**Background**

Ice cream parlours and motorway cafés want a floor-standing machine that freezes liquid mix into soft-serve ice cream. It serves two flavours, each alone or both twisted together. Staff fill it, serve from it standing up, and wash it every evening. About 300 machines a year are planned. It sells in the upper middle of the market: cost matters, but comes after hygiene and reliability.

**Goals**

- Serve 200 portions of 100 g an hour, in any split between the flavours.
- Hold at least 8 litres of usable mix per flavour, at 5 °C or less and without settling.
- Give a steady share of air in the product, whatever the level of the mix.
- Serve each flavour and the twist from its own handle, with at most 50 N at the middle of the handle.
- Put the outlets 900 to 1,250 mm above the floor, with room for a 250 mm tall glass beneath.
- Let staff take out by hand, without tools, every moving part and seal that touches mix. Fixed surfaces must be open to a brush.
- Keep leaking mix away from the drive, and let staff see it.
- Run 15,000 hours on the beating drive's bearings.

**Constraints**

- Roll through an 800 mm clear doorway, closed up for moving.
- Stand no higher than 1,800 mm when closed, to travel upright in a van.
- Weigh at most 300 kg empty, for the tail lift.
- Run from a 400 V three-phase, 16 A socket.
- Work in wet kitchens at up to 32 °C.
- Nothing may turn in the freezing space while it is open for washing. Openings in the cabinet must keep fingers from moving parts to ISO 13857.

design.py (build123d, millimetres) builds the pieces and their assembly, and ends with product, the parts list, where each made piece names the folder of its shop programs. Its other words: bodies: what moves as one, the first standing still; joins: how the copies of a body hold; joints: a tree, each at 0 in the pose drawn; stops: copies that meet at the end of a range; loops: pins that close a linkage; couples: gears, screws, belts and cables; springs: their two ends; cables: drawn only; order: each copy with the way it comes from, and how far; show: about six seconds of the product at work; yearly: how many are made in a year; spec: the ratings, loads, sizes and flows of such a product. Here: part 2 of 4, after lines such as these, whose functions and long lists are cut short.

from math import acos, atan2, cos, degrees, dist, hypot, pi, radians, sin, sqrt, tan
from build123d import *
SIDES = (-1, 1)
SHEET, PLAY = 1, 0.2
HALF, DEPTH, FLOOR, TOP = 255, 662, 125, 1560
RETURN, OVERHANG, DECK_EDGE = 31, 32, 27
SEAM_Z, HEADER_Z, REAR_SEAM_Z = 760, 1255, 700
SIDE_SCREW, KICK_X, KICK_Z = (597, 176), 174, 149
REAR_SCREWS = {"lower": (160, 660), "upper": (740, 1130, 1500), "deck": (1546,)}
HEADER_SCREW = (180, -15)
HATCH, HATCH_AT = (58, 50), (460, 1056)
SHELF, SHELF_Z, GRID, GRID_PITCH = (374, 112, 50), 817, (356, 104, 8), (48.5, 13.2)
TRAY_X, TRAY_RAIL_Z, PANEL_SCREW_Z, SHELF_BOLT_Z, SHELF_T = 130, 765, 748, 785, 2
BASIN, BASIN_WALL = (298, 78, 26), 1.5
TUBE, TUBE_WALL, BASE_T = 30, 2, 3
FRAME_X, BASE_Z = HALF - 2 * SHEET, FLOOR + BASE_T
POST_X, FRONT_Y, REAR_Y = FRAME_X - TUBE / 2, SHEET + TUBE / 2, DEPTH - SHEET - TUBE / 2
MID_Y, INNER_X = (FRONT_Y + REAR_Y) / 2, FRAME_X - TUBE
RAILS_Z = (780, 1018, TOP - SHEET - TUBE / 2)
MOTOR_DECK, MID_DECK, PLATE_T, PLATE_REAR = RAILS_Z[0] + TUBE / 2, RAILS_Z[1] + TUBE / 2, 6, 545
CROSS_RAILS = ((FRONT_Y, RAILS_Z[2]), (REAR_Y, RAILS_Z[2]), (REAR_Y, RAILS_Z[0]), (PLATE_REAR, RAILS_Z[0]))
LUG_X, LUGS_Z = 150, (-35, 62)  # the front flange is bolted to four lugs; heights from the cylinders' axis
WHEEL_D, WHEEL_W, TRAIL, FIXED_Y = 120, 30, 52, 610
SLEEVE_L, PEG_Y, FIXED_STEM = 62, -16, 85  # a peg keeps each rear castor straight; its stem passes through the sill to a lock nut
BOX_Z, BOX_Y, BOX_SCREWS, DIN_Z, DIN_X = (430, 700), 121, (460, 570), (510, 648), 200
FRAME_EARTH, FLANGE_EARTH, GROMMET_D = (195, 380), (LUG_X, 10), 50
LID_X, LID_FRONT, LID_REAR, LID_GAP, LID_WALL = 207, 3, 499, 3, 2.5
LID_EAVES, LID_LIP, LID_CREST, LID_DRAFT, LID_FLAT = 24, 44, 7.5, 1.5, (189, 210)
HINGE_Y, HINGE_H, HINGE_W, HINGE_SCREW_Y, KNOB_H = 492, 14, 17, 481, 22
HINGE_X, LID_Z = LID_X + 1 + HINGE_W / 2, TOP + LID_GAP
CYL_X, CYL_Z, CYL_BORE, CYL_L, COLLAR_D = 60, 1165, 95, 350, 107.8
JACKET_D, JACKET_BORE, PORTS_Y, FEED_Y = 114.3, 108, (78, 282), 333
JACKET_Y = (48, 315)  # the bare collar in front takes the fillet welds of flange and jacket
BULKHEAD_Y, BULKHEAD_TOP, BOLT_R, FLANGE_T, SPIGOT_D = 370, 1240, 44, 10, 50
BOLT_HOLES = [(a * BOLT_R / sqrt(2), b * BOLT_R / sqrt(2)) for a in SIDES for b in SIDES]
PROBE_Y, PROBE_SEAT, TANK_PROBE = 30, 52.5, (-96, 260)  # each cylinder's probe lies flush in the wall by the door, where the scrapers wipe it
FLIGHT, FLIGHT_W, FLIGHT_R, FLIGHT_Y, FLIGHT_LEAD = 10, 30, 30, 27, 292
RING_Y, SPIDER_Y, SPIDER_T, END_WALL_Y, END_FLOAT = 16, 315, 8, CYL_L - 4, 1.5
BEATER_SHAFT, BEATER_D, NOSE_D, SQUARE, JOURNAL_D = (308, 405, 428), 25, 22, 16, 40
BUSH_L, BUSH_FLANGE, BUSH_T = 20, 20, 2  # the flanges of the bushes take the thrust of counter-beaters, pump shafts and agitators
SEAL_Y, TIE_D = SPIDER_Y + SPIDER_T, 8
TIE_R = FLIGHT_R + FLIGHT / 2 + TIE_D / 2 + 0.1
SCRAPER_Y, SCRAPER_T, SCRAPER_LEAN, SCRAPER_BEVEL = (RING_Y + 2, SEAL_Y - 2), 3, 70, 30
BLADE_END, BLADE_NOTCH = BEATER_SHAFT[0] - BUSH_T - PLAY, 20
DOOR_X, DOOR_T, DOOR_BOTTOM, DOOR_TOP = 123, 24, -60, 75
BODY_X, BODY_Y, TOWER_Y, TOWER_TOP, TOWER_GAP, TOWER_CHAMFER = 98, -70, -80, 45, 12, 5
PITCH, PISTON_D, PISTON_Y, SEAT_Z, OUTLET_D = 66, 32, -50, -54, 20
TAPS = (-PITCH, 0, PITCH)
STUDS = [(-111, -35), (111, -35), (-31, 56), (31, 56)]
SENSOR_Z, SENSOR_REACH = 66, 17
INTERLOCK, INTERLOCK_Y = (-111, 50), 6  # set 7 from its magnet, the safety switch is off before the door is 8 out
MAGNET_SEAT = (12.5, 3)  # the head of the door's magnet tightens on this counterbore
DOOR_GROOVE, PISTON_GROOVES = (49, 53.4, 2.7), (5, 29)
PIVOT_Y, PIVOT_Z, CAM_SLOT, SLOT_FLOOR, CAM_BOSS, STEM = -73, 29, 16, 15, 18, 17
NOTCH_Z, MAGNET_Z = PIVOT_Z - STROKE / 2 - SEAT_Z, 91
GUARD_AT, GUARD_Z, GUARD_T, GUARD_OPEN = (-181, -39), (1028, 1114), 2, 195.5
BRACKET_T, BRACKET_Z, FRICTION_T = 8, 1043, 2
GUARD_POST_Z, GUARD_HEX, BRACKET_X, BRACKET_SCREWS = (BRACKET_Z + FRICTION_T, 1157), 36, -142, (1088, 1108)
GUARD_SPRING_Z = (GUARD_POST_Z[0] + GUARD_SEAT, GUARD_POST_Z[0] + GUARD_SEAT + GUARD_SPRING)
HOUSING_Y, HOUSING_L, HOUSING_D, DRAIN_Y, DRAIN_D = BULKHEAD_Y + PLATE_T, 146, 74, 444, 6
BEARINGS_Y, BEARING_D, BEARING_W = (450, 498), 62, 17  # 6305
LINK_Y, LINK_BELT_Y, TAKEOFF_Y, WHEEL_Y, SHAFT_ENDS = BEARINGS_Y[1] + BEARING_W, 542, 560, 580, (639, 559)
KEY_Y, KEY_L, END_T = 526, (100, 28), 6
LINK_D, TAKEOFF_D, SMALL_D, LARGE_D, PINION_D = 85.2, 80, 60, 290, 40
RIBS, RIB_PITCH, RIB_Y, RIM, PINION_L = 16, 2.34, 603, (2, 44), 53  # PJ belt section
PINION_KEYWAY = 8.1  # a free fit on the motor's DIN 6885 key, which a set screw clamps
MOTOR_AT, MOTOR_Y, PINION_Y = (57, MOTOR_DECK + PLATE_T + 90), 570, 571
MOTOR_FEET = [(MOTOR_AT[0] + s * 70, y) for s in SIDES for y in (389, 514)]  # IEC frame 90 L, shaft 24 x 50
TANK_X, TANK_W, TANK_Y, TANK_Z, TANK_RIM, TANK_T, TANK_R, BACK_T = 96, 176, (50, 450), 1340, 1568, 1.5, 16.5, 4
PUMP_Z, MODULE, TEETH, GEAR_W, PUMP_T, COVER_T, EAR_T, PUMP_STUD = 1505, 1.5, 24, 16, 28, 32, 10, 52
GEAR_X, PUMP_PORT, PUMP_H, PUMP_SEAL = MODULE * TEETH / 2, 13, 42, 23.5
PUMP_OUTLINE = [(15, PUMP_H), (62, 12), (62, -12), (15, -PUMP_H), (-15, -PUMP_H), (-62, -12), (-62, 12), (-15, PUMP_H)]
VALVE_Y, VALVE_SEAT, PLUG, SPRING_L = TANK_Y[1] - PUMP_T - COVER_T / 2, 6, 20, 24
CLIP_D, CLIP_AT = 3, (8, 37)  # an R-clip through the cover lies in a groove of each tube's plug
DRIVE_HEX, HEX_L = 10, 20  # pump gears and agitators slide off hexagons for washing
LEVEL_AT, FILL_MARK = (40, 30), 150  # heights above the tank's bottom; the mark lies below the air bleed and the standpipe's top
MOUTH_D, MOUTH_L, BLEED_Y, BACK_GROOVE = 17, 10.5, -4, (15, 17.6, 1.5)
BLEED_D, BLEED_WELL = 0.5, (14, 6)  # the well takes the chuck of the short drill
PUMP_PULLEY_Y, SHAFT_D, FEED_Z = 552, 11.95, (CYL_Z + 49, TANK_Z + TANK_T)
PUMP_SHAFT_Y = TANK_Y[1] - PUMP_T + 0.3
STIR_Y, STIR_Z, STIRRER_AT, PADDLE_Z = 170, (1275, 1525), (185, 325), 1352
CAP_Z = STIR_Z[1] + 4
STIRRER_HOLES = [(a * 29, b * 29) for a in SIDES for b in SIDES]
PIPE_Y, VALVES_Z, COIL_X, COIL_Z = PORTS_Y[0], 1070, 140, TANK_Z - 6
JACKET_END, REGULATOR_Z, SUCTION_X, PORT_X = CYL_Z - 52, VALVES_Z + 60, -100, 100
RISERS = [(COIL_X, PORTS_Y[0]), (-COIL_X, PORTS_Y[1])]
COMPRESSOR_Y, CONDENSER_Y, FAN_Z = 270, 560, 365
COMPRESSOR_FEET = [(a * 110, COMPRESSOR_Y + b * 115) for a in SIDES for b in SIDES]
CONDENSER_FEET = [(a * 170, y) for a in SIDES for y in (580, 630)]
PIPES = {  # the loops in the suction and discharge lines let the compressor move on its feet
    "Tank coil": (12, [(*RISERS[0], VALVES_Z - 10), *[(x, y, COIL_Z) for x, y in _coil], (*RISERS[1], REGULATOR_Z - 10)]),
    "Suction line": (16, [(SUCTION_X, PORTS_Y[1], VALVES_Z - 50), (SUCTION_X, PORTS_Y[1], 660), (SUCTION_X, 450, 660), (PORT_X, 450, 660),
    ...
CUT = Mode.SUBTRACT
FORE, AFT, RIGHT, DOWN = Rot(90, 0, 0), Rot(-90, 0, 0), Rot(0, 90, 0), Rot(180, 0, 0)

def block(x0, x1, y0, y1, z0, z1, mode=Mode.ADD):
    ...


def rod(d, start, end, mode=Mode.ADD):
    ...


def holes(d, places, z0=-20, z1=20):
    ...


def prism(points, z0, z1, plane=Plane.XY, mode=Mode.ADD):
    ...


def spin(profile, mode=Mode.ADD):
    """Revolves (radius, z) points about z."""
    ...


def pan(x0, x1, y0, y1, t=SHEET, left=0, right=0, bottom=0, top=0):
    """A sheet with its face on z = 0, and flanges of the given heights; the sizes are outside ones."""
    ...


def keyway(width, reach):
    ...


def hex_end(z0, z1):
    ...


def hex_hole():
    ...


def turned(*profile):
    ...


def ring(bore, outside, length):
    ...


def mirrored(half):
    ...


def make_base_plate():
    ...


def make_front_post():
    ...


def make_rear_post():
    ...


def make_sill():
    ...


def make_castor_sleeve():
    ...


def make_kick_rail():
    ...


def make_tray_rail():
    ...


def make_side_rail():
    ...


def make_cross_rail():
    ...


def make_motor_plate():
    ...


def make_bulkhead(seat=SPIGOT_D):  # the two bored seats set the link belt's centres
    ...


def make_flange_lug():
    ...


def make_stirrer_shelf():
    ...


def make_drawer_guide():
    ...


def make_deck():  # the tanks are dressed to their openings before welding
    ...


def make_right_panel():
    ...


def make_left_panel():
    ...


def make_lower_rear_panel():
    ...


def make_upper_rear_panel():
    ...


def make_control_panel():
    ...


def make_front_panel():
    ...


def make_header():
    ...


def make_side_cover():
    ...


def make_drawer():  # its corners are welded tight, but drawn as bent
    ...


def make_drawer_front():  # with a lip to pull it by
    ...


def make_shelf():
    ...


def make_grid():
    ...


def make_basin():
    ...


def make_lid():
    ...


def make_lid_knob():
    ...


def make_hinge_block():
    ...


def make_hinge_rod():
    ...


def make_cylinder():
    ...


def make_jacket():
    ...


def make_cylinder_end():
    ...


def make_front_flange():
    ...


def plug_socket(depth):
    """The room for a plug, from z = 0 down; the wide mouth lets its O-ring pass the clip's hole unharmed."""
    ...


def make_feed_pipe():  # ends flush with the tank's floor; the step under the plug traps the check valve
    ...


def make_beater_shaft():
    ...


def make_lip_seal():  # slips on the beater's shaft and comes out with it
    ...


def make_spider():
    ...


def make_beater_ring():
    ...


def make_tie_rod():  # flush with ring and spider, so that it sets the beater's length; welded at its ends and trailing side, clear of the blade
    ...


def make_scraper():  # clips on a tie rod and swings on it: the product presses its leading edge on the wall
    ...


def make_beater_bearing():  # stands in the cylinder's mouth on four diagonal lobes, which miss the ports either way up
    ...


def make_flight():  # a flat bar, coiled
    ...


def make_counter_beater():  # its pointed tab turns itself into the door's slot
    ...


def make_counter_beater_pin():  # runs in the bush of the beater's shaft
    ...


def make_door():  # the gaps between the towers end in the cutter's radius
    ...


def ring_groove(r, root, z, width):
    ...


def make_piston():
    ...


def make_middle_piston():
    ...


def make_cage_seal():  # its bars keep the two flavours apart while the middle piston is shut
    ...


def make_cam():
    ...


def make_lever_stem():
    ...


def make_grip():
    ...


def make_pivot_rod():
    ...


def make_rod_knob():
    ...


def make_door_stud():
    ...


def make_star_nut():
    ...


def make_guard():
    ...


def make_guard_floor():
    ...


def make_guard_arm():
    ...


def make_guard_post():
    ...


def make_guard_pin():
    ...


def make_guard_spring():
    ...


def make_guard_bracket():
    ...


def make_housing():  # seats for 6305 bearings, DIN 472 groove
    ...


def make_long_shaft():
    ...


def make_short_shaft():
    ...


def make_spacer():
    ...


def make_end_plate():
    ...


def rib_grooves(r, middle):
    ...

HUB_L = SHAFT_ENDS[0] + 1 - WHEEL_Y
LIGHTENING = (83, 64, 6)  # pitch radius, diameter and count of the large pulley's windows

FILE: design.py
def make_large_pulley():
    r = LARGE_D / 2
    with BuildPart() as p:
        spin([(12.5, 0), (32.3, 0), (33, 13), (36, 16), (r - 16, 16), (r - 13, 13), (r - 12, RIM[0]), (r, RIM[0]), *rib_grooves(r, RIB_Y - WHEEL_Y),
              (r, RIM[1]), (r - 12, RIM[1]), (r - 13, 27), (r - 16, 24), (36, 24), (33, 27), (33, 39), (30, 39), (30, HUB_L), (12.5, HUB_L)])
        with PolarLocations(LIGHTENING[0], LIGHTENING[2]):
            Cylinder(LIGHTENING[1] / 2, 100, mode=CUT)
        keyway(8, 15.8)
    return p.part


def make_motor_pulley():
    r = PINION_D / 2
    with BuildPart() as p:
        spin([(12, 0), (r, 0), *rib_grooves(r, RIB_Y - PINION_Y), (r, PINION_L), (12, PINION_L)])
        keyway(PINION_KEYWAY, 15.3)
        rod(5, (0, 0, 7), (r, 0, 7), CUT)
    return p.part


def make_takeoff_pulley():  # its flat belt slips before a jammed pump is harmed
    r = TAKEOFF_D / 2
    with BuildPart() as p:
        spin([(12.5, 0), (r + 3, 0), *ring_groove(r + 3, r, 10, 12), (r + 3, 20), (12.5, 20)])
        keyway(8, 15.8)
    return p.part


TRACK = 18  # from a small pulley's hub end to the middle of its belt


def make_small_pulley():
    r = SMALL_D / 2
    with BuildPart() as p:
        spin([(6, 0), (13, 0), (13, 10), (r + 3, 10), *ring_groove(r + 3, r, TRACK, 12), (r + 3, 26), (6, 26)])
        rod(5, (0, 0, 5), (13, 0, 5), CUT)
    return p.part


# ---------------------------------------------------------------- tanks and agitators
def tank_outline(inset=0):
    with BuildSketch() as s:
        Rectangle(TANK_W - 2 * inset, TANK_RIM - TANK_Z - inset, align=(Align.CENTER, Align.MAX))
        fillet(s.vertices().group_by(Axis.Y)[0], TANK_R - inset)
    return Pos(0, TANK_RIM - TANK_Z) * s.sketch


def make_left_tank():
    with BuildPart() as p:
        with BuildSketch(Plane.XZ.offset(-TANK_Y[1])):
            add(tank_outline())
            add(tank_outline(TANK_T), mode=CUT)
        extrude(amount=TANK_Y[1] - TANK_Y[0])
        holes(25.2, [(0, STIR_Y)])
        holes(20.4, [(TANK_X - CYL_X, FEED_Y)])
    return p.part


def make_right_tank():
    return mirror(make_left_tank(), Plane.YZ)


def make_tank_front():
    with BuildPart() as p:
        extrude(tank_outline(), TANK_T)
    return p.part


MARKS_X = ((-84, -64), (64, 84))


def make_tank_back():
    with BuildPart() as p:
        extrude(tank_outline(), BACK_T)
        holes(25.2, [(-GEAR_X, PUMP_Z - TANK_Z)])
        holes(8.2, [LEVEL_AT])
        for x0, x1 in MARKS_X:
            block(x0, x1, FILL_MARK - 0.1, FILL_MARK + 0.1, BACK_T - 0.3, BACK_T, CUT)
    return p.part


def shaft_tube(length):
    return turned((8, 0), (12.5, 0), (12.5, length), (8, length), (8, length - 22), (7.5, length - 22), (7.5, 22), (8, 22))


SUPPORT_L, STANDPIPE_L = PUMP_PULLEY_Y - TANK_Y[1] - PLAY - 2 * BUSH_T, STIR_Z[1] - STIR_Z[0] - 2 * (PLAY + BUSH_T)
STIR_FLAT, STIR_GROOVE, STIR_HEX = -5, STIR_Z[1] - STIR_Z[0], CAP_Z - STIR_Z[0]


def make_pump_support():
    return shaft_tube(SUPPORT_L)


def make_standpipe():
    return shaft_tube(STANDPIPE_L)


def make_agitator_shaft():  # hangs by an E-clip on the upper bush
    r, top = SHAFT_D / 2, STIR_HEX + HEX_L
    with BuildPart() as p:
        spin([(0, -26), (r, -26), *ring_groove(r, 4.5, STIR_GROOVE + 0.55, 1.15), (r, top), (0, top)])
        block(5, 7, -6, 6, STIR_FLAT - 5, STIR_FLAT + 5, CUT)
        hex_end(STIR_HEX, top)
    return p.part


def make_agitator_cap():  # lifts off its shaft with sleeve and paddle
    with BuildPart() as p:
        spin([(0, 0), (14.4, 0), (14.4, 5), (16, 5), (16, HEX_L - 1), (15, HEX_L), (0, HEX_L)])
        hex_hole()
    return p.part


def make_agitator_sleeve():
    return ring(29, 32, CAP_Z + 5 - PADDLE_Z + 3)


def make_paddle():
    with BuildPart() as p:
        pan(-62, 62, -29, 29, 1.5, bottom=20, top=20)
        holes(32.2, [(0, 0)])
    return p.part


# ---------------------------------------------------------------- gear pump; z runs forward
POCKET_R = MODULE * (TEETH + 2) / 2 + 0.1
COLLAR_ROOM, LEAD_IN_D, LEAD_IN_ANGLE = (BUSH_FLANGE + 1, 2.5), 13.2, 30


def make_pump_body():
    with BuildPart() as p:
        prism(PUMP_OUTLINE, 0, PUMP_T)
        with BuildSketch(Plane.XY.offset(PUMP_T)):
            with GridLocations(2 * GEAR_X, 0, 2, 1):
                Circle(POCKET_R)
            SlotOverall(36, 10, rotation=90)
        extrude(amount=-GEAR_W, mode=CUT)
        with BuildSketch(Plane.XY.offset(PUMP_T)):
            SlotCenterToCenter(2 * GEAR_X, 2 * PUMP_SEAL + 3.3)
            SlotCenterToCenter(2 * GEAR_X, 2 * PUMP_SEAL - 3.3, mode=CUT)
        extrude(amount=-1.9, mode=CUT)
        with BuildSketch(), Locations((-GEAR_X, 0)):
            Circle(BACK_GROOVE[1])
            Circle(BACK_GROOVE[0], mode=CUT)
        extrude(amount=BACK_GROOVE[2], mode=CUT)
        holes(COLLAR_ROOM[0], [(-GEAR_X, 0)], 0, COLLAR_ROOM[1])  # room for the shaft's collar
        with Locations((-GEAR_X, 0, COLLAR_ROOM[1])):  # leads the shaft's O-ring in
            Cone(LEAD_IN_D / 2, 0, LEAD_IN_D / 2 / tan(radians(LEAD_IN_ANGLE)), align=(Align.CENTER, Align.CENTER, Align.MIN), mode=CUT)
        holes(12, [(-GEAR_X, 0)])
        holes(11.9, [(GEAR_X, 0)])
        holes(8.5, [(s * PUMP_STUD, 0) for s in SIDES], 0, PUMP_T)
        holes(12, [(s * PUMP_STUD, 0) for s in SIDES], 0, 4)  # room for the studs' welded feet
    return p.part


def make_pump_cover():
    axis = COVER_T / 2
    with BuildPart() as p:
        prism(PUMP_OUTLINE, 0, EAR_T)
        block(-15, 15, -PUMP_H, PUMP_H, 0, COVER_T)
        add(Pos(0, PUMP_H, axis) * AFT * plug_socket(PLUG + 1), mode=CUT)  # delivery
        add(Pos(0, -PUMP_H, axis) * FORE * plug_socket(PUMP_H + VALVE_SEAT), mode=CUT)  # suction, and the relief chamber
        rod(8, (0, 0, axis), (0, PUMP_H, axis), CUT)
        holes(8, [(0, s * PUMP_PORT) for s in SIDES], 0, axis)
        holes(BLEED_WELL[0], [(0, BLEED_Y)], COVER_T - BLEED_WELL[1], COVER_T)
        holes(BLEED_D, [(0, BLEED_Y)], axis, COVER_T)  # air bleed above the mix: about a third of the flow, and not adjustable
        holes(CLIP_D + PLAY, [(CLIP_AT[0], s * CLIP_AT[1]) for s in SIDES], 0, COVER_T)
        holes(8.5, [(s * PUMP_STUD, 0) for s in SIDES])
    return p.part

def gear(bore):
    pitch_r, pressure = MODULE * TEETH / 2, radians(20)
    base, root, tip = pitch_r * cos(pressure), pitch_r - 1.25 * MODULE, pitch_r + MODULE

    def flank(r, side):
        roll = acos(min(1, base / r))
        half = (pi * MODULE / 2 - 0.1) / (2 * pitch_r) + tan(pressure) - pressure - tan(roll) + roll
        return r * cos(half), side * r * sin(half)

    with BuildSketch() as tooth:
        with BuildLine():
            for s in SIDES:
                ThreePointArc(flank(base, s), flank(pitch_r, s), flank(tip, s))
            Line(flank(tip, -1), flank(tip, 1))
            Polyline(flank(base, -1), flank(root - 1, -1), flank(root - 1, 1), flank(base, 1))
        make_face()
    with BuildPart() as p:
        with BuildSketch():
            Circle(root)
            with PolarLocations(0, TEETH):
                add(tooth.sketch)
            Circle(bore / 2, mode=CUT)
        extrude(amount=GEAR_W - 0.1, dir=(0, 0, 1))
    return p.part


def make_drive_gear():
    with BuildPart() as p:
        add(gear(DRIVE_HEX - 1))
        hex_hole()
    return p.part


def make_idler_gear():
    return gear(14)


PUMP_FLAT, SHAFT_RING = PUMP_PULLEY_Y + 5 - PUMP_SHAFT_Y, 20
THRUST_COLLAR = [TANK_Y[1] - PLAY - PUMP_SHAFT_Y + z for z in (-2, 0)]  # bears on the front bush


def make_pump_shaft(stock=0):  # z runs rearward
    (a, b), r, length = THRUST_COLLAR, SHAFT_D / 2 + stock, PUMP_PULLEY_Y + 26 - PUMP_SHAFT_Y
    with BuildPart() as p:
        spin([(0, 0), (r - 0.5, 0), (r, 0.5), *ring_groove(r, 4.28, SHAFT_RING, 2.7), (r, a), (8, a), (8, b), (r, b), (r, length), (0, length)])
        hex_end(0, GEAR_W)
        block(5, 7, -7, 7, PUMP_FLAT - 5, PUMP_FLAT + 5, CUT)
    return p.part


def make_poppet():
    with BuildPart() as p:
        spin([(0, -SPRING_L + 4), (5, -SPRING_L + 4), (5, 0), (7.9, 0), (7.9, 4), (0, 4)])
        block(-6, 6, -8, 8, -SPRING_L, 4, Mode.INTERSECT)  # mix passes the two flats
    return p.part


def make_relief_spring():
    return ring(11, 13, SPRING_L)


PLUG_RING = 15.5
PLUG_NECK = MOUTH_D / 2 - 0.1
CLIP_GROOVE = ring_groove(PLUG_NECK, CLIP_AT[0] - (CLIP_D + PLAY) / 2, PUMP_H - CLIP_AT[1], CLIP_D + PLAY)
PLUG_END = [(PLUG_NECK, 0), *CLIP_GROOVE, (PLUG_NECK, MOUTH_L - 1), (7.95, MOUTH_L - 0.5),
            *ring_groove(7.95, 6.35, PLUG_RING, 2.7), (7.95, PLUG - 1), (7.4, PLUG)]


def make_suction_tube():
    mouth = TANK_Z + 10 - PUMP_Z + PUMP_H
    return turned((4, mouth), (6, mouth), (7, -4), (11, -4), (11, 0), *PLUG_END, (4, PLUG))


def make_ferrule():
    return turned((6.05, -6), (10, -6), (10, 0), *PLUG_END, (4.5, PLUG), (4.5, -1), (6.05, -1))


# ---------------------------------------------------------------- pipes
def make_pipe(name, lagging=0):
    d, corners = PIPES[name]
    points = [Vector(c) for c in corners]
    for end, beside in ((0, 1), (-1, -2)) * bool(lagging):  # lagging stops at the sockets
        points[end] += (points[beside] - points[end]).normalized() * 10
    with BuildPart() as p:
        with BuildLine() as line:
            here = points[0]
            for before, corner, after in zip(points, points[1:], points[2:]):
                a, b = (corner - before).normalized(), (after - corner).normalized()
                setback = 2 * d * tan(radians(a.get_angle(b)) / 2)
                Line(here, corner - a * setback)
                here = corner + b * setback
                TangentArc(corner - a * setback, here, tangent=a)
            Line(here, points[-1])
        with BuildSketch(Plane(points[0], z_dir=points[1] - points[0])):
            Circle(d / 2 + lagging)
            Circle(d / 2 if lagging else d / 2 - 1, mode=CUT)
        sweep(path=line.line)
    return p.part


def make_jacket_stub():
    return ring(10, 12, JACKET_END - VALVES_Z + 10)


# ---------------------------------------------------------------- bought parts
def screw(d, length, head, height, sides=0):
    with BuildPart() as p:
        with BuildSketch():
            RegularPolygon(head / 2, sides, major_radius=False) if sides else Circle(head / 2)
        extrude(amount=height)
        rod(d, (0, 0, 0), (0, 0, -length))
    return p.part


def button_screw(d, length):
    with BuildPart() as p:
        spin([(0, -length), (d / 2, -length), (d / 2, 0), (0.95 * d, 0), (0.95 * d, 0.1 * d), (0.75 * d, 0.35 * d), (0.4 * d, 0.55 * d), (0, 0.55 * d)])
        with BuildSketch(Plane.XY.offset(0.55 * d)):
            RegularPolygon(0.3 * d, 6, major_radius=False)
        extrude(amount=-0.4 * d, mode=CUT)
    return p.part


def nut(d, across, height):
    with BuildPart() as p:
        with BuildSketch():
            RegularPolygon(across / 2, 6, major_radius=False)
            Circle(d / 2, mode=CUT)
        extrude(amount=height)
    return p.part


def pin(d, length):
    return turned((0, 0), (d / 2, 0), (d / 2, length), (0, length))


def o_ring(bore, cord):
    with BuildPart() as p:
        Torus((bore + cord) / 2, cord / 2)
    return p.part


def oval_ring():
    with BuildPart() as p:
        with BuildSketch(mode=Mode.PRIVATE) as s:
            SlotCenterToCenter(2 * GEAR_X, 2 * PUMP_SEAL)
        with BuildSketch(Plane.YZ), Locations((PUMP_SEAL, 0)):
            Circle(1.25)
        sweep(path=s.sketch.wires()[0])
    return p.part


def key(width, height, length):
    with BuildPart() as p:
        with BuildSketch(Plane.YZ), Locations((0, length / 2)):
            SlotOverall(length, width - 0.03, rotation=90)  # h9
        extrude(amount=height)
    return p.part


def belt(wheels, width, t):
    """A band round (x, y, diameter) wheels, given anticlockwise."""
    def loop(grow):
        angles = [atan2(y2 - y1, x2 - x1) - acos((d1 - d2) / 2 / hypot(x2 - x1, y2 - y1))
                  for (x1, y1, d1), (x2, y2, d2) in zip(wheels, wheels[1:] + wheels[:1])]
        ends = []
        with BuildSketch() as s:
            with BuildLine():
                for (x, y, d), on, off in zip(wheels, angles[-1:] + angles, angles):
                    wrap = (off - on) % (2 * pi)
                    ends.append([(x + (d / 2 + grow) * cos(on + k * wrap), y + (d / 2 + grow) * sin(on + k * wrap)) for k in (0, 0.5, 1)])
                    ThreePointArc(*ends[-1])
                for a, b in zip(ends, ends[1:] + ends[:1]):
                    Line(a[2], b[0])
            make_face()
        return s.sketch
    return extrude(loop(t) - loop(0), width / 2, both=True)


def circlip(bore, outside, t, gap):
    with BuildPart() as p:
        add(ring(bore, outside, t))
        block(0, outside, -gap / 2, gap / 2, 0, t, CUT)
    return p.part


def bearing_ring(seat, play):
    middle = (25 + BEARING_D) / 4 + play
    return turned((seat / 2, 0), (middle, 0), *ring_groove(middle, middle + 5, BEARING_W / 2, 9 + 2 * play), (middle, BEARING_W), (seat / 2, BEARING_W))


def r_clip(d, tip, eye, *wave):
    with BuildPart() as p:
        with BuildLine(Plane.YZ) as line:
            Line((tip, 0), (eye[0], 0))
            TangentArc((eye[0], 0), eye, tangent=(1, 0))
            Spline(eye, *wave, tangents=[(-1, 0), Vector(wave[-1]) - Vector(wave[-2])])
        with BuildSketch(Plane.XZ.offset(-tip)):
            Circle(d / 2)
        sweep(path=line.line)
    return p.part


def check_valve():
    """A duckbill on the end of a ferrule: its shank sticks in the bore, and back pressure shuts its lips."""
    with BuildPart() as p:
        spin([(0, -5), (4.6, -5), (4.6, 0), (7.8, 0), (7.8, 2), (5.3, 2), (5.3, 20), (0, 20)])
        prism(mirrored([(8, -5), (8, 2), (5.3, 8), (1, 20)]), -8, 8, Plane.XZ, Mode.INTERSECT)
        spin([(0, -5), (3.5, -5), (3.5, 8), (0, 18)], CUT)
    return p.part


def star_knob():
    with BuildPart() as p:
        spin([(4, 0), (8, 0), (8, 12), (16, 14), (16, 24), (0, 24), (0, 20), (4, 20)])
        with PolarLocations(20, 5):
            Cylinder(8, 60, mode=CUT)
    return p.part


def castor_fork(cheek, crown, axle_y):
    inner = WHEEL_W / 2 + 1
    with BuildPart() as p:
        for x in (-inner - 3, inner):
            prism(cheek, x, x + 3, Plane.YZ)
        block(-inner, inner, cheek[0][0], cheek[1][0], crown - 3, crown)
        rod(12, (-inner, axle_y, WHEEL_D / 2), (inner, axle_y, WHEEL_D / 2))
        with Locations(*[Pos(s * (inner + 3), axle_y, WHEEL_D / 2) * Rot(0, s * 90, 0) for s in SIDES]):
            add(nut(0.1, 16, 5).fuse(pin(10, 5)))
    return p.part


def swivel_fork():
    with BuildPart() as p:
        add(castor_fork([(-19, 118), (19, 118), (19, 78), (-TRAIL + 1, 34), (-TRAIL - 23, 47), (-TRAIL - 23, 80)], 118, -TRAIL))
        rod(20, (0, 0, 118), (0, 0, 123))
    return p.part


def swivel_head():
    return turned((10.05, 118), (18, 118), (18, FLOOR), (6, FLOOR), (6, FLOOR + 15), (0, FLOOR + 15), (0, 123), (10.05, 123))


def fixed_fork():
    with BuildPart() as p:
        add(castor_fork([(-23, FLOOR), (23, FLOOR), (23, 50), (0, 34), (-23, 50)], FLOOR, 0))
        rod(12, (0, 0, FLOOR), (0, 0, FLOOR + FIXED_STEM))
        rod(6, (0, PEG_Y, FLOOR), (0, PEG_Y, BASE_Z - PLAY))
    return p.part


def wheel():
    r, w = WHEEL_D / 2, WHEEL_W / 2
    side = [(6.05, w + 0.8), (12, w + 0.8), (12, w - 3), (r - 9, w - 3), (r - 7, w), (r - 1, w), (r, w - 1)]
    return turned(*side, *[(a, -b) for a, b in side[::-1]])


def panel_unit(d, *front):
    """A lamp or button: a threaded barrel behind the panel, and (diameter, height) steps in front of it."""
    steps, z = [], 0
    for across, top in front:
        steps, z = steps + [(across / 2, z), (across / 2, top)], top
    return turned((0, -40), (d / 2, -40), (d / 2, 0), *steps, (0, z))


def selector_knob():
    with BuildPart() as p:
        spin([(0, -8), (3, -8), (3, 2), (19, 2), (17, 8), (0, 8)])
        prism([(-34, 0), (-8, -5), (24, -5), (27, 0), (24, 5), (-8, 5)], 8, 24)
        prism([(-35, 12), (-8, 25), (-35, 25)], -6, 6, Plane.XZ, CUT)
    return p.part


def selector_body():
    return turned((0, -60), (11, -60), (11, 0), (20, 0), (20, 2), (3.05, 2), (3.05, -8), (0, -8))


def display():
    with BuildPart() as p:
        block(-22.4, 22.4, -11, 11, -45, 0)
        prism(mirrored([(11, -8), (11.6, -SHEET)]), -10, 10, Plane.YZ)
        block(-27, 27, -15, 15, 0, 4)
        block(-24, 24, -12, 12, 3, 4, CUT)
    return p.part


def din_rail():
    with BuildPart() as p:
        prism(mirrored([(12.5, 1), (12.5, 7.5), (17.5, 7.5), (17.5, 6.5), (13.5, 6.5), (13.5, 0)]), -DIN_X - 10, DIN_X + 10, Plane.YZ)
        holes(5.5, [(s * DIN_X, 0) for s in SIDES])
    return p.part


def rail_device(width, height, depth):
    with BuildPart() as p:
        block(-width / 2, width / 2, -height / 2, height / 2, 3, depth / 2)
        block(-width / 2, width / 2, -22, 22, 3, depth)
        block(-width, width, -17.5, 17.5, 6.5, 7.5, CUT)
        block(-width, width, -17, 17, 0, 6.5, CUT)
    return p.part


def motor_body():
    x, z = MOTOR_AT
    with BuildPart() as p:
        spin([(12.1, 0), (60, 0), (78, 20), (78, 215), (88, 215), (88, 270), (70, 285), (0, 285), (0, 40), (12.1, 40)])
        with Locations((0, 0, 120)), PolarLocations(80, 24):
            Box(14, 3, 180)
        block(-55, 55, 70, 135, 50, 160)
        block(-88, 88, -90, -80, 40, 200)
        block(-40, 40, -82, -65, 40, 200)
        for foot_x, y in MOTOR_FEET:
            rod(10, (foot_x - x, -91, MOTOR_Y - y), (foot_x - x, -79, MOTOR_Y - y), CUT)
    return p.part


def motor_shaft():
    with BuildPart() as p:
        rod(24, (0, 0, -40), (0, 0, 50))
        with Locations((8, 0, 3)):
            add(key(8, 7, 40))
    return p.part


def link_pulley(flange):  # only one has flanges, so that the belt slides on over the other
    r, track, length = LINK_D / 2, LINK_BELT_Y - LINK_Y, TAKEOFF_Y - LINK_Y
    rim = ring_groove(r + flange, r, track, 32) if flange else []
    with BuildPart() as p:
        spin([(12.5, 0), (16, 0), (16, track - 18), (r + flange, track - 18), *rim, (r + flange, length), (12.5, length)])
        keyway(8, 15.8)
    return p.part


def stirrer_body():
    with BuildPart() as p:
        block(-35, 35, -35, 35, -50, 0)
        rod(68, (0, 0, -50), (0, 0, -135))
        holes(12.1, [(0, 0)], -20, 0)
        holes(5, STIRRER_HOLES, -12, 0)
    return p.part


def stirrer_shaft():
    length = STIR_Z[0] - BULKHEAD_TOP
    with BuildPart() as p:
        rod(12, (0, 0, -20), (0, 0, length))
        block(5, 7, -6, 6, length - 12, length, CUT)
    return p.part


def socket(name, end):
    """Cuts the brazing socket that takes the first (0) or last (-1) end of a pipe."""
    d, corners = PIPES[name]
    rod(d + 0.1, corners[end], corners[-2 if end else 1], CUT)


def compressor():
    y, z = COMPRESSOR_Y, 255
    with BuildPart() as p:
        rod(200, (-160, y, z), (165, y, z))
        rod(215, (-172, y, z), (-160, y, z))
        block(-60, 130, y - 65, y + 65, z, 410)
        block(PORT_X - 18, PORT_X + 18, y - 55, y - 15, 410, 490)
        block(-150, -70, y - 40, y + 40, z, 390)
        for x, foot_y in COMPRESSOR_FEET:
            block(x - 20, x + 20, min(y, foot_y), max(y, foot_y), 148, 165)
            rod(40, (x, foot_y, BASE_Z), (x, foot_y, 165))
        holes(8, COMPRESSOR_FEET, BASE_Z, BASE_Z + 20)
        socket("Suction line", -1)
        socket("Discharge line", 0)
    return p.part


def condenser():
    y = CONDENSER_Y
    with BuildPart() as p:
        block(-215, 215, y, y + 90, BASE_Z, 590)
        with Locations(Pos(0, y, FAN_Z) * FORE):
            add(turned((172, 0), (178, 0), (178, 70), (172, 70)))
            add(turned((0, 40), (6.05, 40), (6.05, 25), (45, 25), (45, 110), (0, 110)).cut(pin(12.1, 40)))
            for r in range(55, 170, 12):  # finger guard
                add(Pos(0, 0, 66) * ring(2 * r, 2 * r + 6, 3))
        for a, b in ((175, 2), (2, 175)):
            block(-a, a, y - 70, y - 65, FAN_Z - b, FAN_Z + b)
        holes(8, CONDENSER_FEET, BASE_Z, BASE_Z + 20)
        socket("Discharge line", -1)
        socket("Liquid line", -1)
    return p.part


def fan_rotor():
    with BuildPart() as p:
        spin([(0, 5), (45, 5), (45, 24), (6, 24), (6, 40), (0, 40)])
        with Locations((0, 0, 14)), PolarLocations(100, 5):
            Box(125, 50, 2, rotation=(18, 0, 0))
    return p.part


def valve(length, head, reach):
    """An in-line valve hanging from its socket, with its head or coil behind it."""
    with BuildPart() as p:
        spin([(6.05, 0), (11, 0), (11, -length), (6, -length), (6, -length - 10), (5, -length - 10), (5, -10), (6.05, -10)])
        rod(18, (0, 8, -length / 2), (0, 25, -length / 2))
        rod(head, (0, 25, -length / 2), (0, reach, -length / 2))
    return p.part


def pipe_fork(branches, trunk, d):
    x0, x1, tops = min(branches), max(branches), [(x, 0) for x in branches]
    with BuildPart() as p:
        rod(22, (x0 - 10, 0, -28), (x1 + 10, 0, -28))
        rod(20, (trunk, 0, -28), (trunk, 0, -60))
        for x in branches:
            rod(16, (x, 0, -28), (x, 0, 0))
        holes(12.1, tops, -10, 0)
        holes(10, tops, -28, 0)
        rod(14, (x0 - 6, 0, -28), (x1 + 6, 0, -28), CUT)
        holes(10, [(trunk, 0)], -60, -28)
        holes(d + 0.1, [(trunk, 0)], -60, -50)
    return p.part


def drier():
    return turned((5, 10), (6, 10), (6, 0), (12, 0), (29, -15), (29, -85), (12, -100), (12, -120), (6.05, -120), (6.05, -110), (5, -110))


def surface_probe():
    with BuildPart() as p:
        block(-4, 4, -10, 10, -6, 0)
    return p.part


def wall_probe():
    with BuildPart() as p:
        add(screw(8, PROBE_SEAT - CYL_BORE / 2 - 0.1, 13, 5, 6))
        rod(6, (0, 0, 5), (0, 0, 20))
    return p.part


def door_magnet():
    with BuildPart() as p:
        add(screw(8, 14, 12, 2))
        block(-6, 6, -0.6, 0.6, 1, 2, CUT)
    return p.part


def valve_lagging():
    with BuildPart() as p:
        add(Pos(0, 0, -60) * ring(22, 44, 60))
        rod(18, (0, 0, -30), (0, 25, -30), CUT)
    return p.part


def cylinder_foam():
    """One block round the cylinders from the flange back, their stubs, the coil's risers and the suction fork."""
    y0, y1, rear, top = SHEET + FLANGE_T, BULKHEAD_Y - 5, PORTS_Y[1], TANK_Z - 30
    with BuildPart() as p:
        block(-134, 134, y0, y1, VALVES_Z, BULKHEAD_TOP)
        block(-COIL_X - 25, CYL_X + 25, rear - 26, rear + 26, VALVES_Z - 60, VALVES_Z)
        for x, y in RISERS:
            rod(36, (x, y, VALVES_Z), (x, y, top))
        holes(12, RISERS + [(s * CYL_X, y) for s in SIDES for y in PORTS_Y], VALVES_Z, top)
        block(-COIL_X - 11, CYL_X + 11, rear - 11, rear + 11, VALVES_Z - 40, VALVES_Z, CUT)
        holes(20, [(SUCTION_X, rear)], VALVES_Z - 60, VALVES_Z - 40)
        holes(22, RISERS[1:], VALVES_Z, REGULATOR_Z)
        rod(18, (-COIL_X, rear, REGULATOR_Z - 30), (-HALF, rear, REGULATOR_Z - 30), CUT)
        for s in SIDES:
            rod(COLLAR_D, (s * CYL_X, y0, CYL_Z), (s * CYL_X, y1, CYL_Z), CUT)
            rod(JACKET_D, *[(s * CYL_X, y, CYL_Z) for y in JACKET_Y], CUT)
            holes(20, [(s * CYL_X, FEED_Y)], CYL_Z, top)
            holes(20, [(s * CYL_X, PROBE_Y)], VALVES_Z, CYL_Z)
        for x, z, end, half in [(x, SENSOR_Z, 56, 8) for x in TAPS] + [(*INTERLOCK, 80, 11)]:  # the switches and their leads stay free
            rod(2 * half, (x, y0, CYL_Z + z), (x, end, CYL_Z + z), CUT)
            block(x - half, x + half, y0, end, CYL_Z + z, top, CUT)
    return p.part


def tank_foam():
    x, front, rear = TANK_X + TANK_W / 2, TANK_Y[0] - TANK_T, TANK_Y[1] + BACK_T
    with BuildPart() as p:
        block(-x - 15, x + 15, front - 15, rear + 15, TANK_Z - 30, TOP - 10)
        block(-x, x, front, rear, TANK_Z - 13, TOP, CUT)
        for s in SIDES:
            rod(25, (s * TANK_X - GEAR_X, rear, PUMP_Z), (s * TANK_X - GEAR_X, rear + 20, PUMP_Z), CUT)
            rod(24, *[(s * TANK_X + LEVEL_AT[0], y, TANK_Z + LEVEL_AT[1]) for y in (rear, rear + 20)], CUT)
            holes(25, [(s * TANK_X, STIR_Y), (s * CYL_X, FEED_Y)], CYL_Z, TANK_Z)
        for riser_x, y in RISERS:
            block(riser_x - 7, riser_x + 7, y - 7, y + 24, CYL_Z, TANK_Z, CUT)
        holes(6, [TANK_PROBE], CYL_Z, TANK_Z)
    return p.part


# ---------------------------------------------------------------- places
def front(x, z, y=0):
    return Pos(x, y, z) * FORE


def cylinders(y):
    return [Pos(s * CYL_X, y, CYL_Z) * AFT for s in SIDES]


def pumps(x=0, z=0, forward=0):
    return [front(s * TANK_X + x, PUMP_Z + z, TANK_Y[1] - forward) for s in SIDES]


def pump_shafts(y):
    return [Pos(s * TANK_X - GEAR_X, y, PUMP_Z) * AFT for s in SIDES]


def valves(z):
    return [Pos(s * TANK_X, VALVE_Y, PUMP_Z + z) for s in SIDES]


def agitators(z):
    return [Pos(s * TANK_X, STIR_Y, z) for s in SIDES]


def levers(z):
    return [Pos(x, PIVOT_Y, CYL_Z + PIVOT_Z + z) for x in TAPS]


def side(s, x):
    return Pos(s * x, 0, 0) * Rot(0, 0, s * 90) * FORE


PISTONS = [Pos(x, PISTON_Y, CYL_Z + SEAT_Z) for x in TAPS]
FERRULES = [at * DOWN for at in valves(PUMP_H) + [Pos(s * CYL_X, FEED_Y, FEED_Z[1]) for s in SIDES]]
SMALL_PULLEYS = pump_shafts(PUMP_PULLEY_Y) + [at * DOWN for at in agitators(STIR_Z[0]) + [Pos(*STIRRER_AT, STIR_Z[0])]]
TIE_RODS = [at * Rot(0, 0, a) * Pos(TIE_R, 0) for at in cylinders(RING_Y) for a in (90, 270)]
SCRAPERS = [at * Pos(0, 0, SCRAPER_Y[0] - RING_Y) * Rot(0, 0, SCRAPER_LEAN) for at in TIE_RODS]
TUBE_CLIPS = [at * Pos(CLIP_AT[0], -COVER_T / 2) * RIGHT * Rot(0, 0, 180) for s in SIDES for at in valves(s * CLIP_AT[1])]
LEVELS = pumps(LEVEL_AT[0], TANK_Z + LEVEL_AT[1] - PUMP_Z)
ON_MOTOR, (ON_RAIL, ON_TOP_RAIL) = Pos(MOTOR_AT[0], 0, MOTOR_AT[1]) * AFT, [front(0, z, BOX_Y - SHEET) for z in DIN_Z]
CONTACTORS_X, TERMINALS_X, TRANSFORMER_X, THERMOSTAT_X = (-120, -74, -28, 18), -164, 74, 130
RELAYS_X, SAFETY_X, CURRENT_X, LEVEL_X = (-150, -126, -102), -60, -26, 0
FAN_AT = front(0, FAN_Z, CONDENSER_Y)
LUGS = [Pos(s * LUG_X, SHEET + FLANGE_T, CYL_Z + z) * AFT * Rot(0, 0, 90 - 90 * s) for z in LUGS_Z for s in SIDES]

RIVET_NUTS = [(at, f"{host}-{k if sided else 1}") for k, s in enumerate(SIDES, 1) for at, host, sided in (
    *[(Pos(s * INNER_X, FRONT_Y, z) * Rot(0, -s * 90, 0), "Front post", True) for z in BOX_SCREWS],
    *[(Pos(s * POST_X, DEPTH - SHEET, z) * AFT, "Rear post", True) for z in sum(REAR_SCREWS.values(), ())],
    (Pos(s * FRAME_X, *SIDE_SCREW) * Rot(0, s * 90, 0), "Sill", True), (front(s * KICK_X, KICK_Z, SHEET), "Kick rail", False),
    *[(front(s * TRAY_X, z, SHEET), "Tray rail", False) for z in (PANEL_SCREW_Z, SHELF_BOLT_Z)])]

if __name__ == "__main__":
    m5, short_m5, m8_bolt, washer = button_screw(5, 12), button_screw(5, 6), screw(8, 20, 13, 5.3, 6), ring(8.4, 16, 1.6)
    lock_nut = nut(8, 13, 6.8) + Pos(0, 0, 6.8) * ring(8, 12, 2.4)
    rivet_nut = turned((2.5, -11), (3.5, -11), (3.5, -1), (4.5, 0), (2.6, 0), (2.6, -4), (2.5, -4))  # without its bulge
    set_screw = turned((0, -8), (2.5, -8), (2.5, 0), (0, 0))
    clinch = turned((2.5, -0.9), (3.2, -0.9), (3.2, 0), (4.35, 0), (4.35, 2), (2.5, 2))
    bush = ring(12.1, 16.04, BUSH_L) + ring(12.1, BUSH_FLANGE, BUSH_T)  # bore E10 when pressed in
    assembly = Compound(children=[
        Pos(0, 0, FLOOR) * make_base_plate(),  # Base plate
        *[Pos(s * POST_X, FRONT_Y, BASE_Z) * nut(12, 19, 10) for s in SIDES],  # Weld nut
        *[Pos(s * POST_X, FIXED_Y, BASE_Z) * make_castor_sleeve() for s in SIDES],  # Castor sleeve
        *[Pos(s * POST_X, FRONT_Y, BASE_Z) * Rot(0, 0, 90 + 90 * s) * make_front_post() for s in SIDES],  # Front post
        *[Pos(s * POST_X, REAR_Y, BASE_Z) * make_rear_post() for s in SIDES],  # Rear post
        *[Pos(s * POST_X, MID_Y, BASE_Z + TUBE) * make_sill() for s in SIDES],  # Sill
        Pos(0, FRONT_Y, BASE_Z + TUBE / 2) * make_kick_rail(),  # Kick rail
        Pos(0, FRONT_Y, TRAY_RAIL_Z) * make_tray_rail(),  # Tray rail
        *[Pos(s * POST_X, MID_Y, z) * make_side_rail() for z in RAILS_Z for s in SIDES],  # Side rail
        *[Pos(0, y, z) * make_cross_rail() for y, z in CROSS_RAILS],  # Cross rail
        *[at * make_flange_lug() for at in LUGS],  # Flange lug
        *[at * rivet_nut for at, _ in RIVET_NUTS],  # Rivet nut
        Pos(0, 0, MOTOR_DECK) * make_motor_plate(),  # Motor plate
        front(0, CYL_Z, HOUSING_Y) * make_bulkhead(),  # Bulkhead
        Pos(*STIRRER_AT, BULKHEAD_TOP) * make_stirrer_shelf(),  # Stirrer shelf
        Pos(0, HATCH_AT[0], MID_DECK) * DOWN * make_drawer_guide(),  # Drawer guide
        *[Pos(s * POST_X, FRONT_Y) * swivel_head() for s in SIDES],  # Castor head
        *[Pos(s * POST_X, FRONT_Y) * swivel_fork() for s in SIDES],  # Swivel fork
        *[Pos(s * POST_X, FIXED_Y) * fixed_fork() for s in SIDES],  # Fixed fork
        *[Pos(s * POST_X, FIXED_Y, BASE_Z + SLEEVE_L) * (nut(12, 18, 10.8) + Pos(0, 0, 10.8) * ring(12, 17, 3.6)) for s in SIDES],  # Castor nut
        *[Pos(s * POST_X, FRONT_Y - TRAIL, WHEEL_D / 2) * RIGHT * wheel() for s in SIDES],  # Front wheel
        *[Pos(s * POST_X, FIXED_Y, WHEEL_D / 2) * RIGHT * wheel() for s in SIDES],  # Rear wheel

        Pos(0, 0, TOP) * make_deck(),  # Deck
        side(-1, HALF - SHEET) * make_left_panel(),  # Left panel
        side(1, HALF - SHEET) * make_right_panel(),  # Right panel
        front(0, 0, DEPTH) * make_lower_rear_panel(),  # Lower rear panel
        front(0, 0, DEPTH) * make_upper_rear_panel(),  # Upper rear panel
        FORE * make_control_panel(),  # Control panel
        FORE * make_front_panel(),  # Front panel
        front(0, 0, -OVERHANG) * make_header(),  # Header
        *[Pos(s * HEADER_SCREW[0], HEADER_SCREW[1], HEADER_Z + SHEET) * (nut(5, 10, 3.3) + DOWN * ring(5, 7, 0.7)) for s in SIDES],  # Header nut
        *[Pos(s * HEADER_SCREW[0], HEADER_SCREW[1], HEADER_Z - SHEET) * DOWN * short_m5 for s in SIDES],  # Header screw
        *[front(s * x, z) * m5 for x, z in ((KICK_X, KICK_Z), (TRAY_X, PANEL_SCREW_Z)) for s in SIDES],  # Front screw
        *[Pos(s * (HALF - SHEET), *SIDE_SCREW) * Rot(0, s * 90, 0) * m5 for s in SIDES],  # Side screw
        *[Pos(s * POST_X, DEPTH + SHEET, z) * AFT * m5 for z in REAR_SCREWS["lower"] + REAR_SCREWS["upper"] for s in SIDES],  # Rear screw
        *[Pos(s * POST_X, DEPTH, REAR_SCREWS["deck"][0]) * AFT * m5 for s in SIDES],  # Deck screw
        Pos(0, *HATCH_AT) * side(-1, HALF - SHEET) * make_side_cover(),  # Side cover
        Pos(0, HATCH_AT[0], MID_DECK + 2) * DOWN * make_drawer(),  # Drawer
        Pos(0, *HATCH_AT) * side(1, HALF) * make_drawer_front(),  # Drawer front
        Pos(0, -SHELF[1] / 2, SHELF_Z) * make_shelf(),  # Shelf
        *[front(s * TRAY_X, SHELF_BOLT_Z, -SHELF_T) * screw(5, 16, 8, 3.5, 6) for s in SIDES],  # Shelf bolt
        Pos(0, -SHELF[1] / 2, SHELF_Z + BASIN_WALL) * DOWN * make_basin(),  # Basin
        Pos(0, -SHELF[1] / 2, SHELF_Z + GRID[2]) * make_grid(),  # Grid

        Pos(0, 0, LID_Z) * make_lid(),  # Lid
        Pos(0, LID_FRONT + KNOB_H * tan(radians(LID_DRAFT)), LID_Z + KNOB_H) * Rot(90 - LID_DRAFT, 0, 0) * make_lid_knob(),  # Lid knob
        *[Pos(s * HINGE_X, HINGE_Y, TOP) * make_hinge_block() for s in SIDES],  # Hinge block
        *[Pos(s * HINGE_X, HINGE_SCREW_Y, TOP - SHEET) * DOWN * m5 for s in SIDES],  # Hinge screw
        Pos(0, HINGE_Y, TOP + HINGE_H) * RIGHT * make_hinge_rod(),  # Hinge rod
        *[Pos(s * (LID_X - 2), 40, TOP) * DOWN * turned((0, -LID_GAP), (4.2, -LID_GAP), (5, 0), (0, 0)) for s in SIDES],  # Lid buffer

        *[at * make_cylinder() for at in cylinders(0)],  # Cylinder
        *[at * make_jacket() for at in cylinders(0)],  # Jacket
        *[at * make_cylinder_end() for at in cylinders(CYL_L)],  # Cylinder end
        front(0, CYL_Z, SHEET + FLANGE_T) * make_front_flange(),  # Front flange
        *[at * Pos(0, 0, PLATE_T) * washer for at in LUGS],  # Washer
        *[at * Pos(0, 0, PLATE_T + 1.6) * screw(8, 16, 13, 5.3, 6) for at in LUGS],  # Lug bolt
        Pos(FLANGE_EARTH[0], SHEET + FLANGE_T, CYL_Z + FLANGE_EARTH[1]) * AFT * short_m5,  # Earth screw
        *[Pos(s * CYL_X, PROBE_Y, CYL_Z - PROBE_SEAT) * DOWN * wall_probe() for s in SIDES],  # Cylinder probe
        *[Pos(s * CYL_X, FEED_Y, FEED_Z[0]) * make_feed_pipe() for s in SIDES],  # Feed pipe
        *[at * make_lip_seal() for at in cylinders(SEAL_Y)],  # Lip seal
        cylinder_foam(),  # Cylinder foam
        *[at * make_beater_shaft() for at in cylinders(BEATER_SHAFT[0])],  # Beater shaft
        *[at * make_spider() for at in cylinders(SPIDER_Y)],  # Spider
        *[at * make_beater_ring() for at in cylinders(RING_Y)],  # Beater ring
        *[at * make_tie_rod() for at in TIE_RODS],  # Tie rod
        *[at * make_scraper() for at in SCRAPERS],  # Scraper
        *[at * Rot(0, 0, a) * make_flight() for at in cylinders(FLIGHT_Y) for a in (0, 180)],  # Flight
        *[Pos(s * CYL_X, 0, CYL_Z) * make_counter_beater() for s in SIDES],  # Counter-beater
        *[at * make_counter_beater_pin() for at in cylinders(BLADE_END - BLADE_NOTCH)],  # Counter-beater pin
        *[at * make_beater_bearing() for at in cylinders(0)],  # Beater bearing

        Pos(0, 0, CYL_Z) * make_door(),  # Door
        *[at * o_ring(98, 3.5) for at in cylinders(-DOOR_GROOVE[2] / 2)],  # Door ring
        *[front(x, CYL_Z + z) * make_door_stud() for x, z in STUDS],  # Door stud
        *[front(x, CYL_Z + z, -DOOR_T) * Rot(0, 0, 180) * make_star_nut() for x, z in STUDS],  # Star nut
        *[at * make_piston() for at in PISTONS[::2]],  # Piston
        *[at * Pos(0, 0, z) * o_ring(26, 3) for at in PISTONS[::2] for z in PISTON_GROOVES],  # Piston ring
        PISTONS[1] * make_middle_piston(),  # Middle piston
        PISTONS[1] * make_cage_seal(),  # Cage seal
        *[at * Pos(0, PISTON_D / 2 - 1, MAGNET_Z) * FORE * pin(8, 16) for at in PISTONS],  # Magnet
        Pos(INTERLOCK[0], -MAGNET_SEAT[1], CYL_Z + INTERLOCK[1]) * AFT * door_magnet(),  # Door magnet
        *[Pos(x, -SENSOR_REACH, CYL_Z + SENSOR_Z) * AFT * pin(8, 50) for x in TAPS],  # Sensor
        *[Pos(x, SHEET + FLANGE_T, CYL_Z + SENSOR_Z) * AFT * nut(8, 13, 4) for x in TAPS],  # Sensor nut
        Pos(INTERLOCK[0], INTERLOCK_Y, CYL_Z + INTERLOCK[1]) * AFT * pin(12, 50),  # Door switch
        Pos(INTERLOCK[0], SHEET + FLANGE_T, CYL_Z + INTERLOCK[1]) * AFT * nut(12, 18, 6),  # Switch nut
        *[at * make_cam() for at in levers(0)],  # Cam
        *[at * make_lever_stem() for at in levers(CAM_BOSS)],  # Lever stem
        *[at * make_grip() for at in levers(CAM_BOSS + STEM)],  # Grip
        levers(0)[1] * RIGHT * make_pivot_rod(),  # Pivot rod
        levers(0)[1] * Pos(BODY_X + PLAY, 0, 0) * RIGHT * make_rod_knob(),  # Rod knob
        levers(0)[1] * Pos(-BODY_X - 2, 0, 0) * r_clip(2, -7, (24, 8), (10, 3.6), (0, 5), (-6, 3.2)),  # Rod clip
        Pos(0, 0, GUARD_Z[0]) * make_guard(),  # Guard
        Pos(0, 0, GUARD_Z[0]) * make_guard_floor(),  # Guard floor
        front(0, GUARD_Z[1], GUARD_AT[1]) * make_guard_arm(),  # Guard arm
        Pos(*GUARD_AT, GUARD_POST_Z[0]) * make_guard_post(),  # Guard post
        Pos(*GUARD_AT, BRACKET_Z) * make_guard_pin(),  # Guard pin
        Pos(*GUARD_AT, BRACKET_Z) * ring(12.5, 30, FRICTION_T),  # Friction washer
        Pos(*GUARD_AT, GUARD_SPRING_Z[0]) * make_guard_spring(),  # Guard spring
        Pos(*GUARD_AT, GUARD_SPRING_Z[1]) * ring(6.4, 18, 1.6),  # Guard washer
        Pos(*GUARD_AT, GUARD_SPRING_Z[1] + 1.6) * screw(6, 25, 10, 6),  # Guard screw
        Pos(*GUARD_AT, BRACKET_Z) * make_guard_bracket(),  # Guard bracket
        *[front(BRACKET_X, z, -BRACKET_T) * button_screw(6, 20) for z in BRACKET_SCREWS],  # Bracket screw

        *[at * make_housing() for at in cylinders(HOUSING_Y)],  # Housing
        *[at * Pos(x, y) * screw(8, 30, 13, 8) for at in cylinders(HOUSING_Y + 12) for x, y in BOLT_HOLES],  # Housing screw
        *[at * bearing_ring(BEARING_D, 0.05) for y in BEARINGS_Y for at in cylinders(y)],  # Outer ring
        *[at * bearing_ring(25, 0) for y in BEARINGS_Y for at in cylinders(y)],  # Inner ring
        *[at * make_spacer() for at in cylinders(BEARINGS_Y[0] + BEARING_W)],  # Spacer
        *[at * circlip(56, BEARING_D + 3, 2, 14) for at in cylinders(LINK_Y)],  # Circlip
        cylinders(BEATER_SHAFT[1])[0] * make_long_shaft(),  # Long shaft
        cylinders(BEATER_SHAFT[1])[1] * make_short_shaft(),  # Short shaft
        cylinders(KEY_Y)[0] * Pos(8.5, 0, 0) * key(8, 7, KEY_L[0]),  # Long key
        cylinders(KEY_Y)[1] * Pos(8.5, 0, 0) * key(8, 7, KEY_L[1]),  # Short key
        cylinders(LINK_Y)[0] * link_pulley(4),  # Link pulley
        cylinders(LINK_Y)[1] * link_pulley(0),  # Plain link pulley
        cylinders(TAKEOFF_Y)[0] * make_takeoff_pulley(),  # Takeoff pulley
        cylinders(WHEEL_Y)[0] * make_large_pulley(),  # Large pulley
        *[cylinders(y + 1)[k] * make_end_plate() for k, y in enumerate(SHAFT_ENDS)],  # End plate
        *[cylinders(y + 1 + END_T)[k] * screw(10, 25, 16, 6.4, 6) for k, y in enumerate(SHAFT_ENDS)],  # End bolt
        front(*MOTOR_AT, MOTOR_Y) * motor_body(),  # Motor
        ON_MOTOR * Pos(0, 0, MOTOR_Y) * motor_shaft(),  # Motor shaft
        ON_MOTOR * Pos(0, 0, PINION_Y) * make_motor_pulley(),  # Motor pulley
        *[Pos(x, y, MOTOR_DECK) * DOWN * washer for x, y in MOTOR_FEET],  # Washer
        *[Pos(x, y, MOTOR_DECK - 1.6) * DOWN * screw(8, 30, 13, 5.3, 6) for x, y in MOTOR_FEET],  # Motor bolt
        *[Pos(x, y, MOTOR_DECK + PLATE_T + 10) * washer for x, y in MOTOR_FEET],  # Washer
        *[Pos(x, y, MOTOR_DECK + PLATE_T + 10 + 1.6) * lock_nut for x, y in MOTOR_FEET],  # Motor nut
        front(0, 0, RIB_Y) * belt([(*MOTOR_AT, PINION_D), (-CYL_X, CYL_Z, LARGE_D)], RIBS * RIB_PITCH, 2),  # Main belt
        front(0, CYL_Z, LINK_BELT_Y) * belt([(s * CYL_X, 0, LINK_D) for s in SIDES], 30, 3),  # Link belt
        front(0, 0, PUMP_PULLEY_Y + TRACK) * belt([(-CYL_X, CYL_Z, TAKEOFF_D)] + [(s * TANK_X - GEAR_X, PUMP_Z, SMALL_D) for s in (1, -1)], 11, 2),  # Pump belt
        Pos(0, 0, STIR_Z[0] - TRACK) * belt([(s * TANK_X, STIR_Y, SMALL_D) for s in SIDES] + [(*STIRRER_AT, SMALL_D)], 11, 2),  # Agitator belt
        *[at * make_small_pulley() for at in SMALL_PULLEYS],  # Small pulley
        *[at * Pos(13, 0, 5) * RIGHT * set_screw for at in SMALL_PULLEYS],  # Set screw
        ON_MOTOR * Pos(PINION_D / 2, 0, PINION_Y + 7) * RIGHT * turned((0, -5), (2.5, -5), (2.5, 0), (0, 0)),  # Key screw

        Pos(-TANK_X, 0, TANK_Z) * make_left_tank(),  # Left tank
        Pos(TANK_X, 0, TANK_Z) * make_right_tank(),  # Right tank
        *[front(s * TANK_X, TANK_Z, TANK_Y[0]) * make_tank_front() for s in SIDES],  # Tank front
        *[front(s * TANK_X, TANK_Z, TANK_Y[1] + BACK_T) * make_tank_back() for s in SIDES],  # Tank back
        tank_foam(),  # Tank foam

        Pos(*TANK_PROBE, TANK_Z) * surface_probe(),  # Tank probe
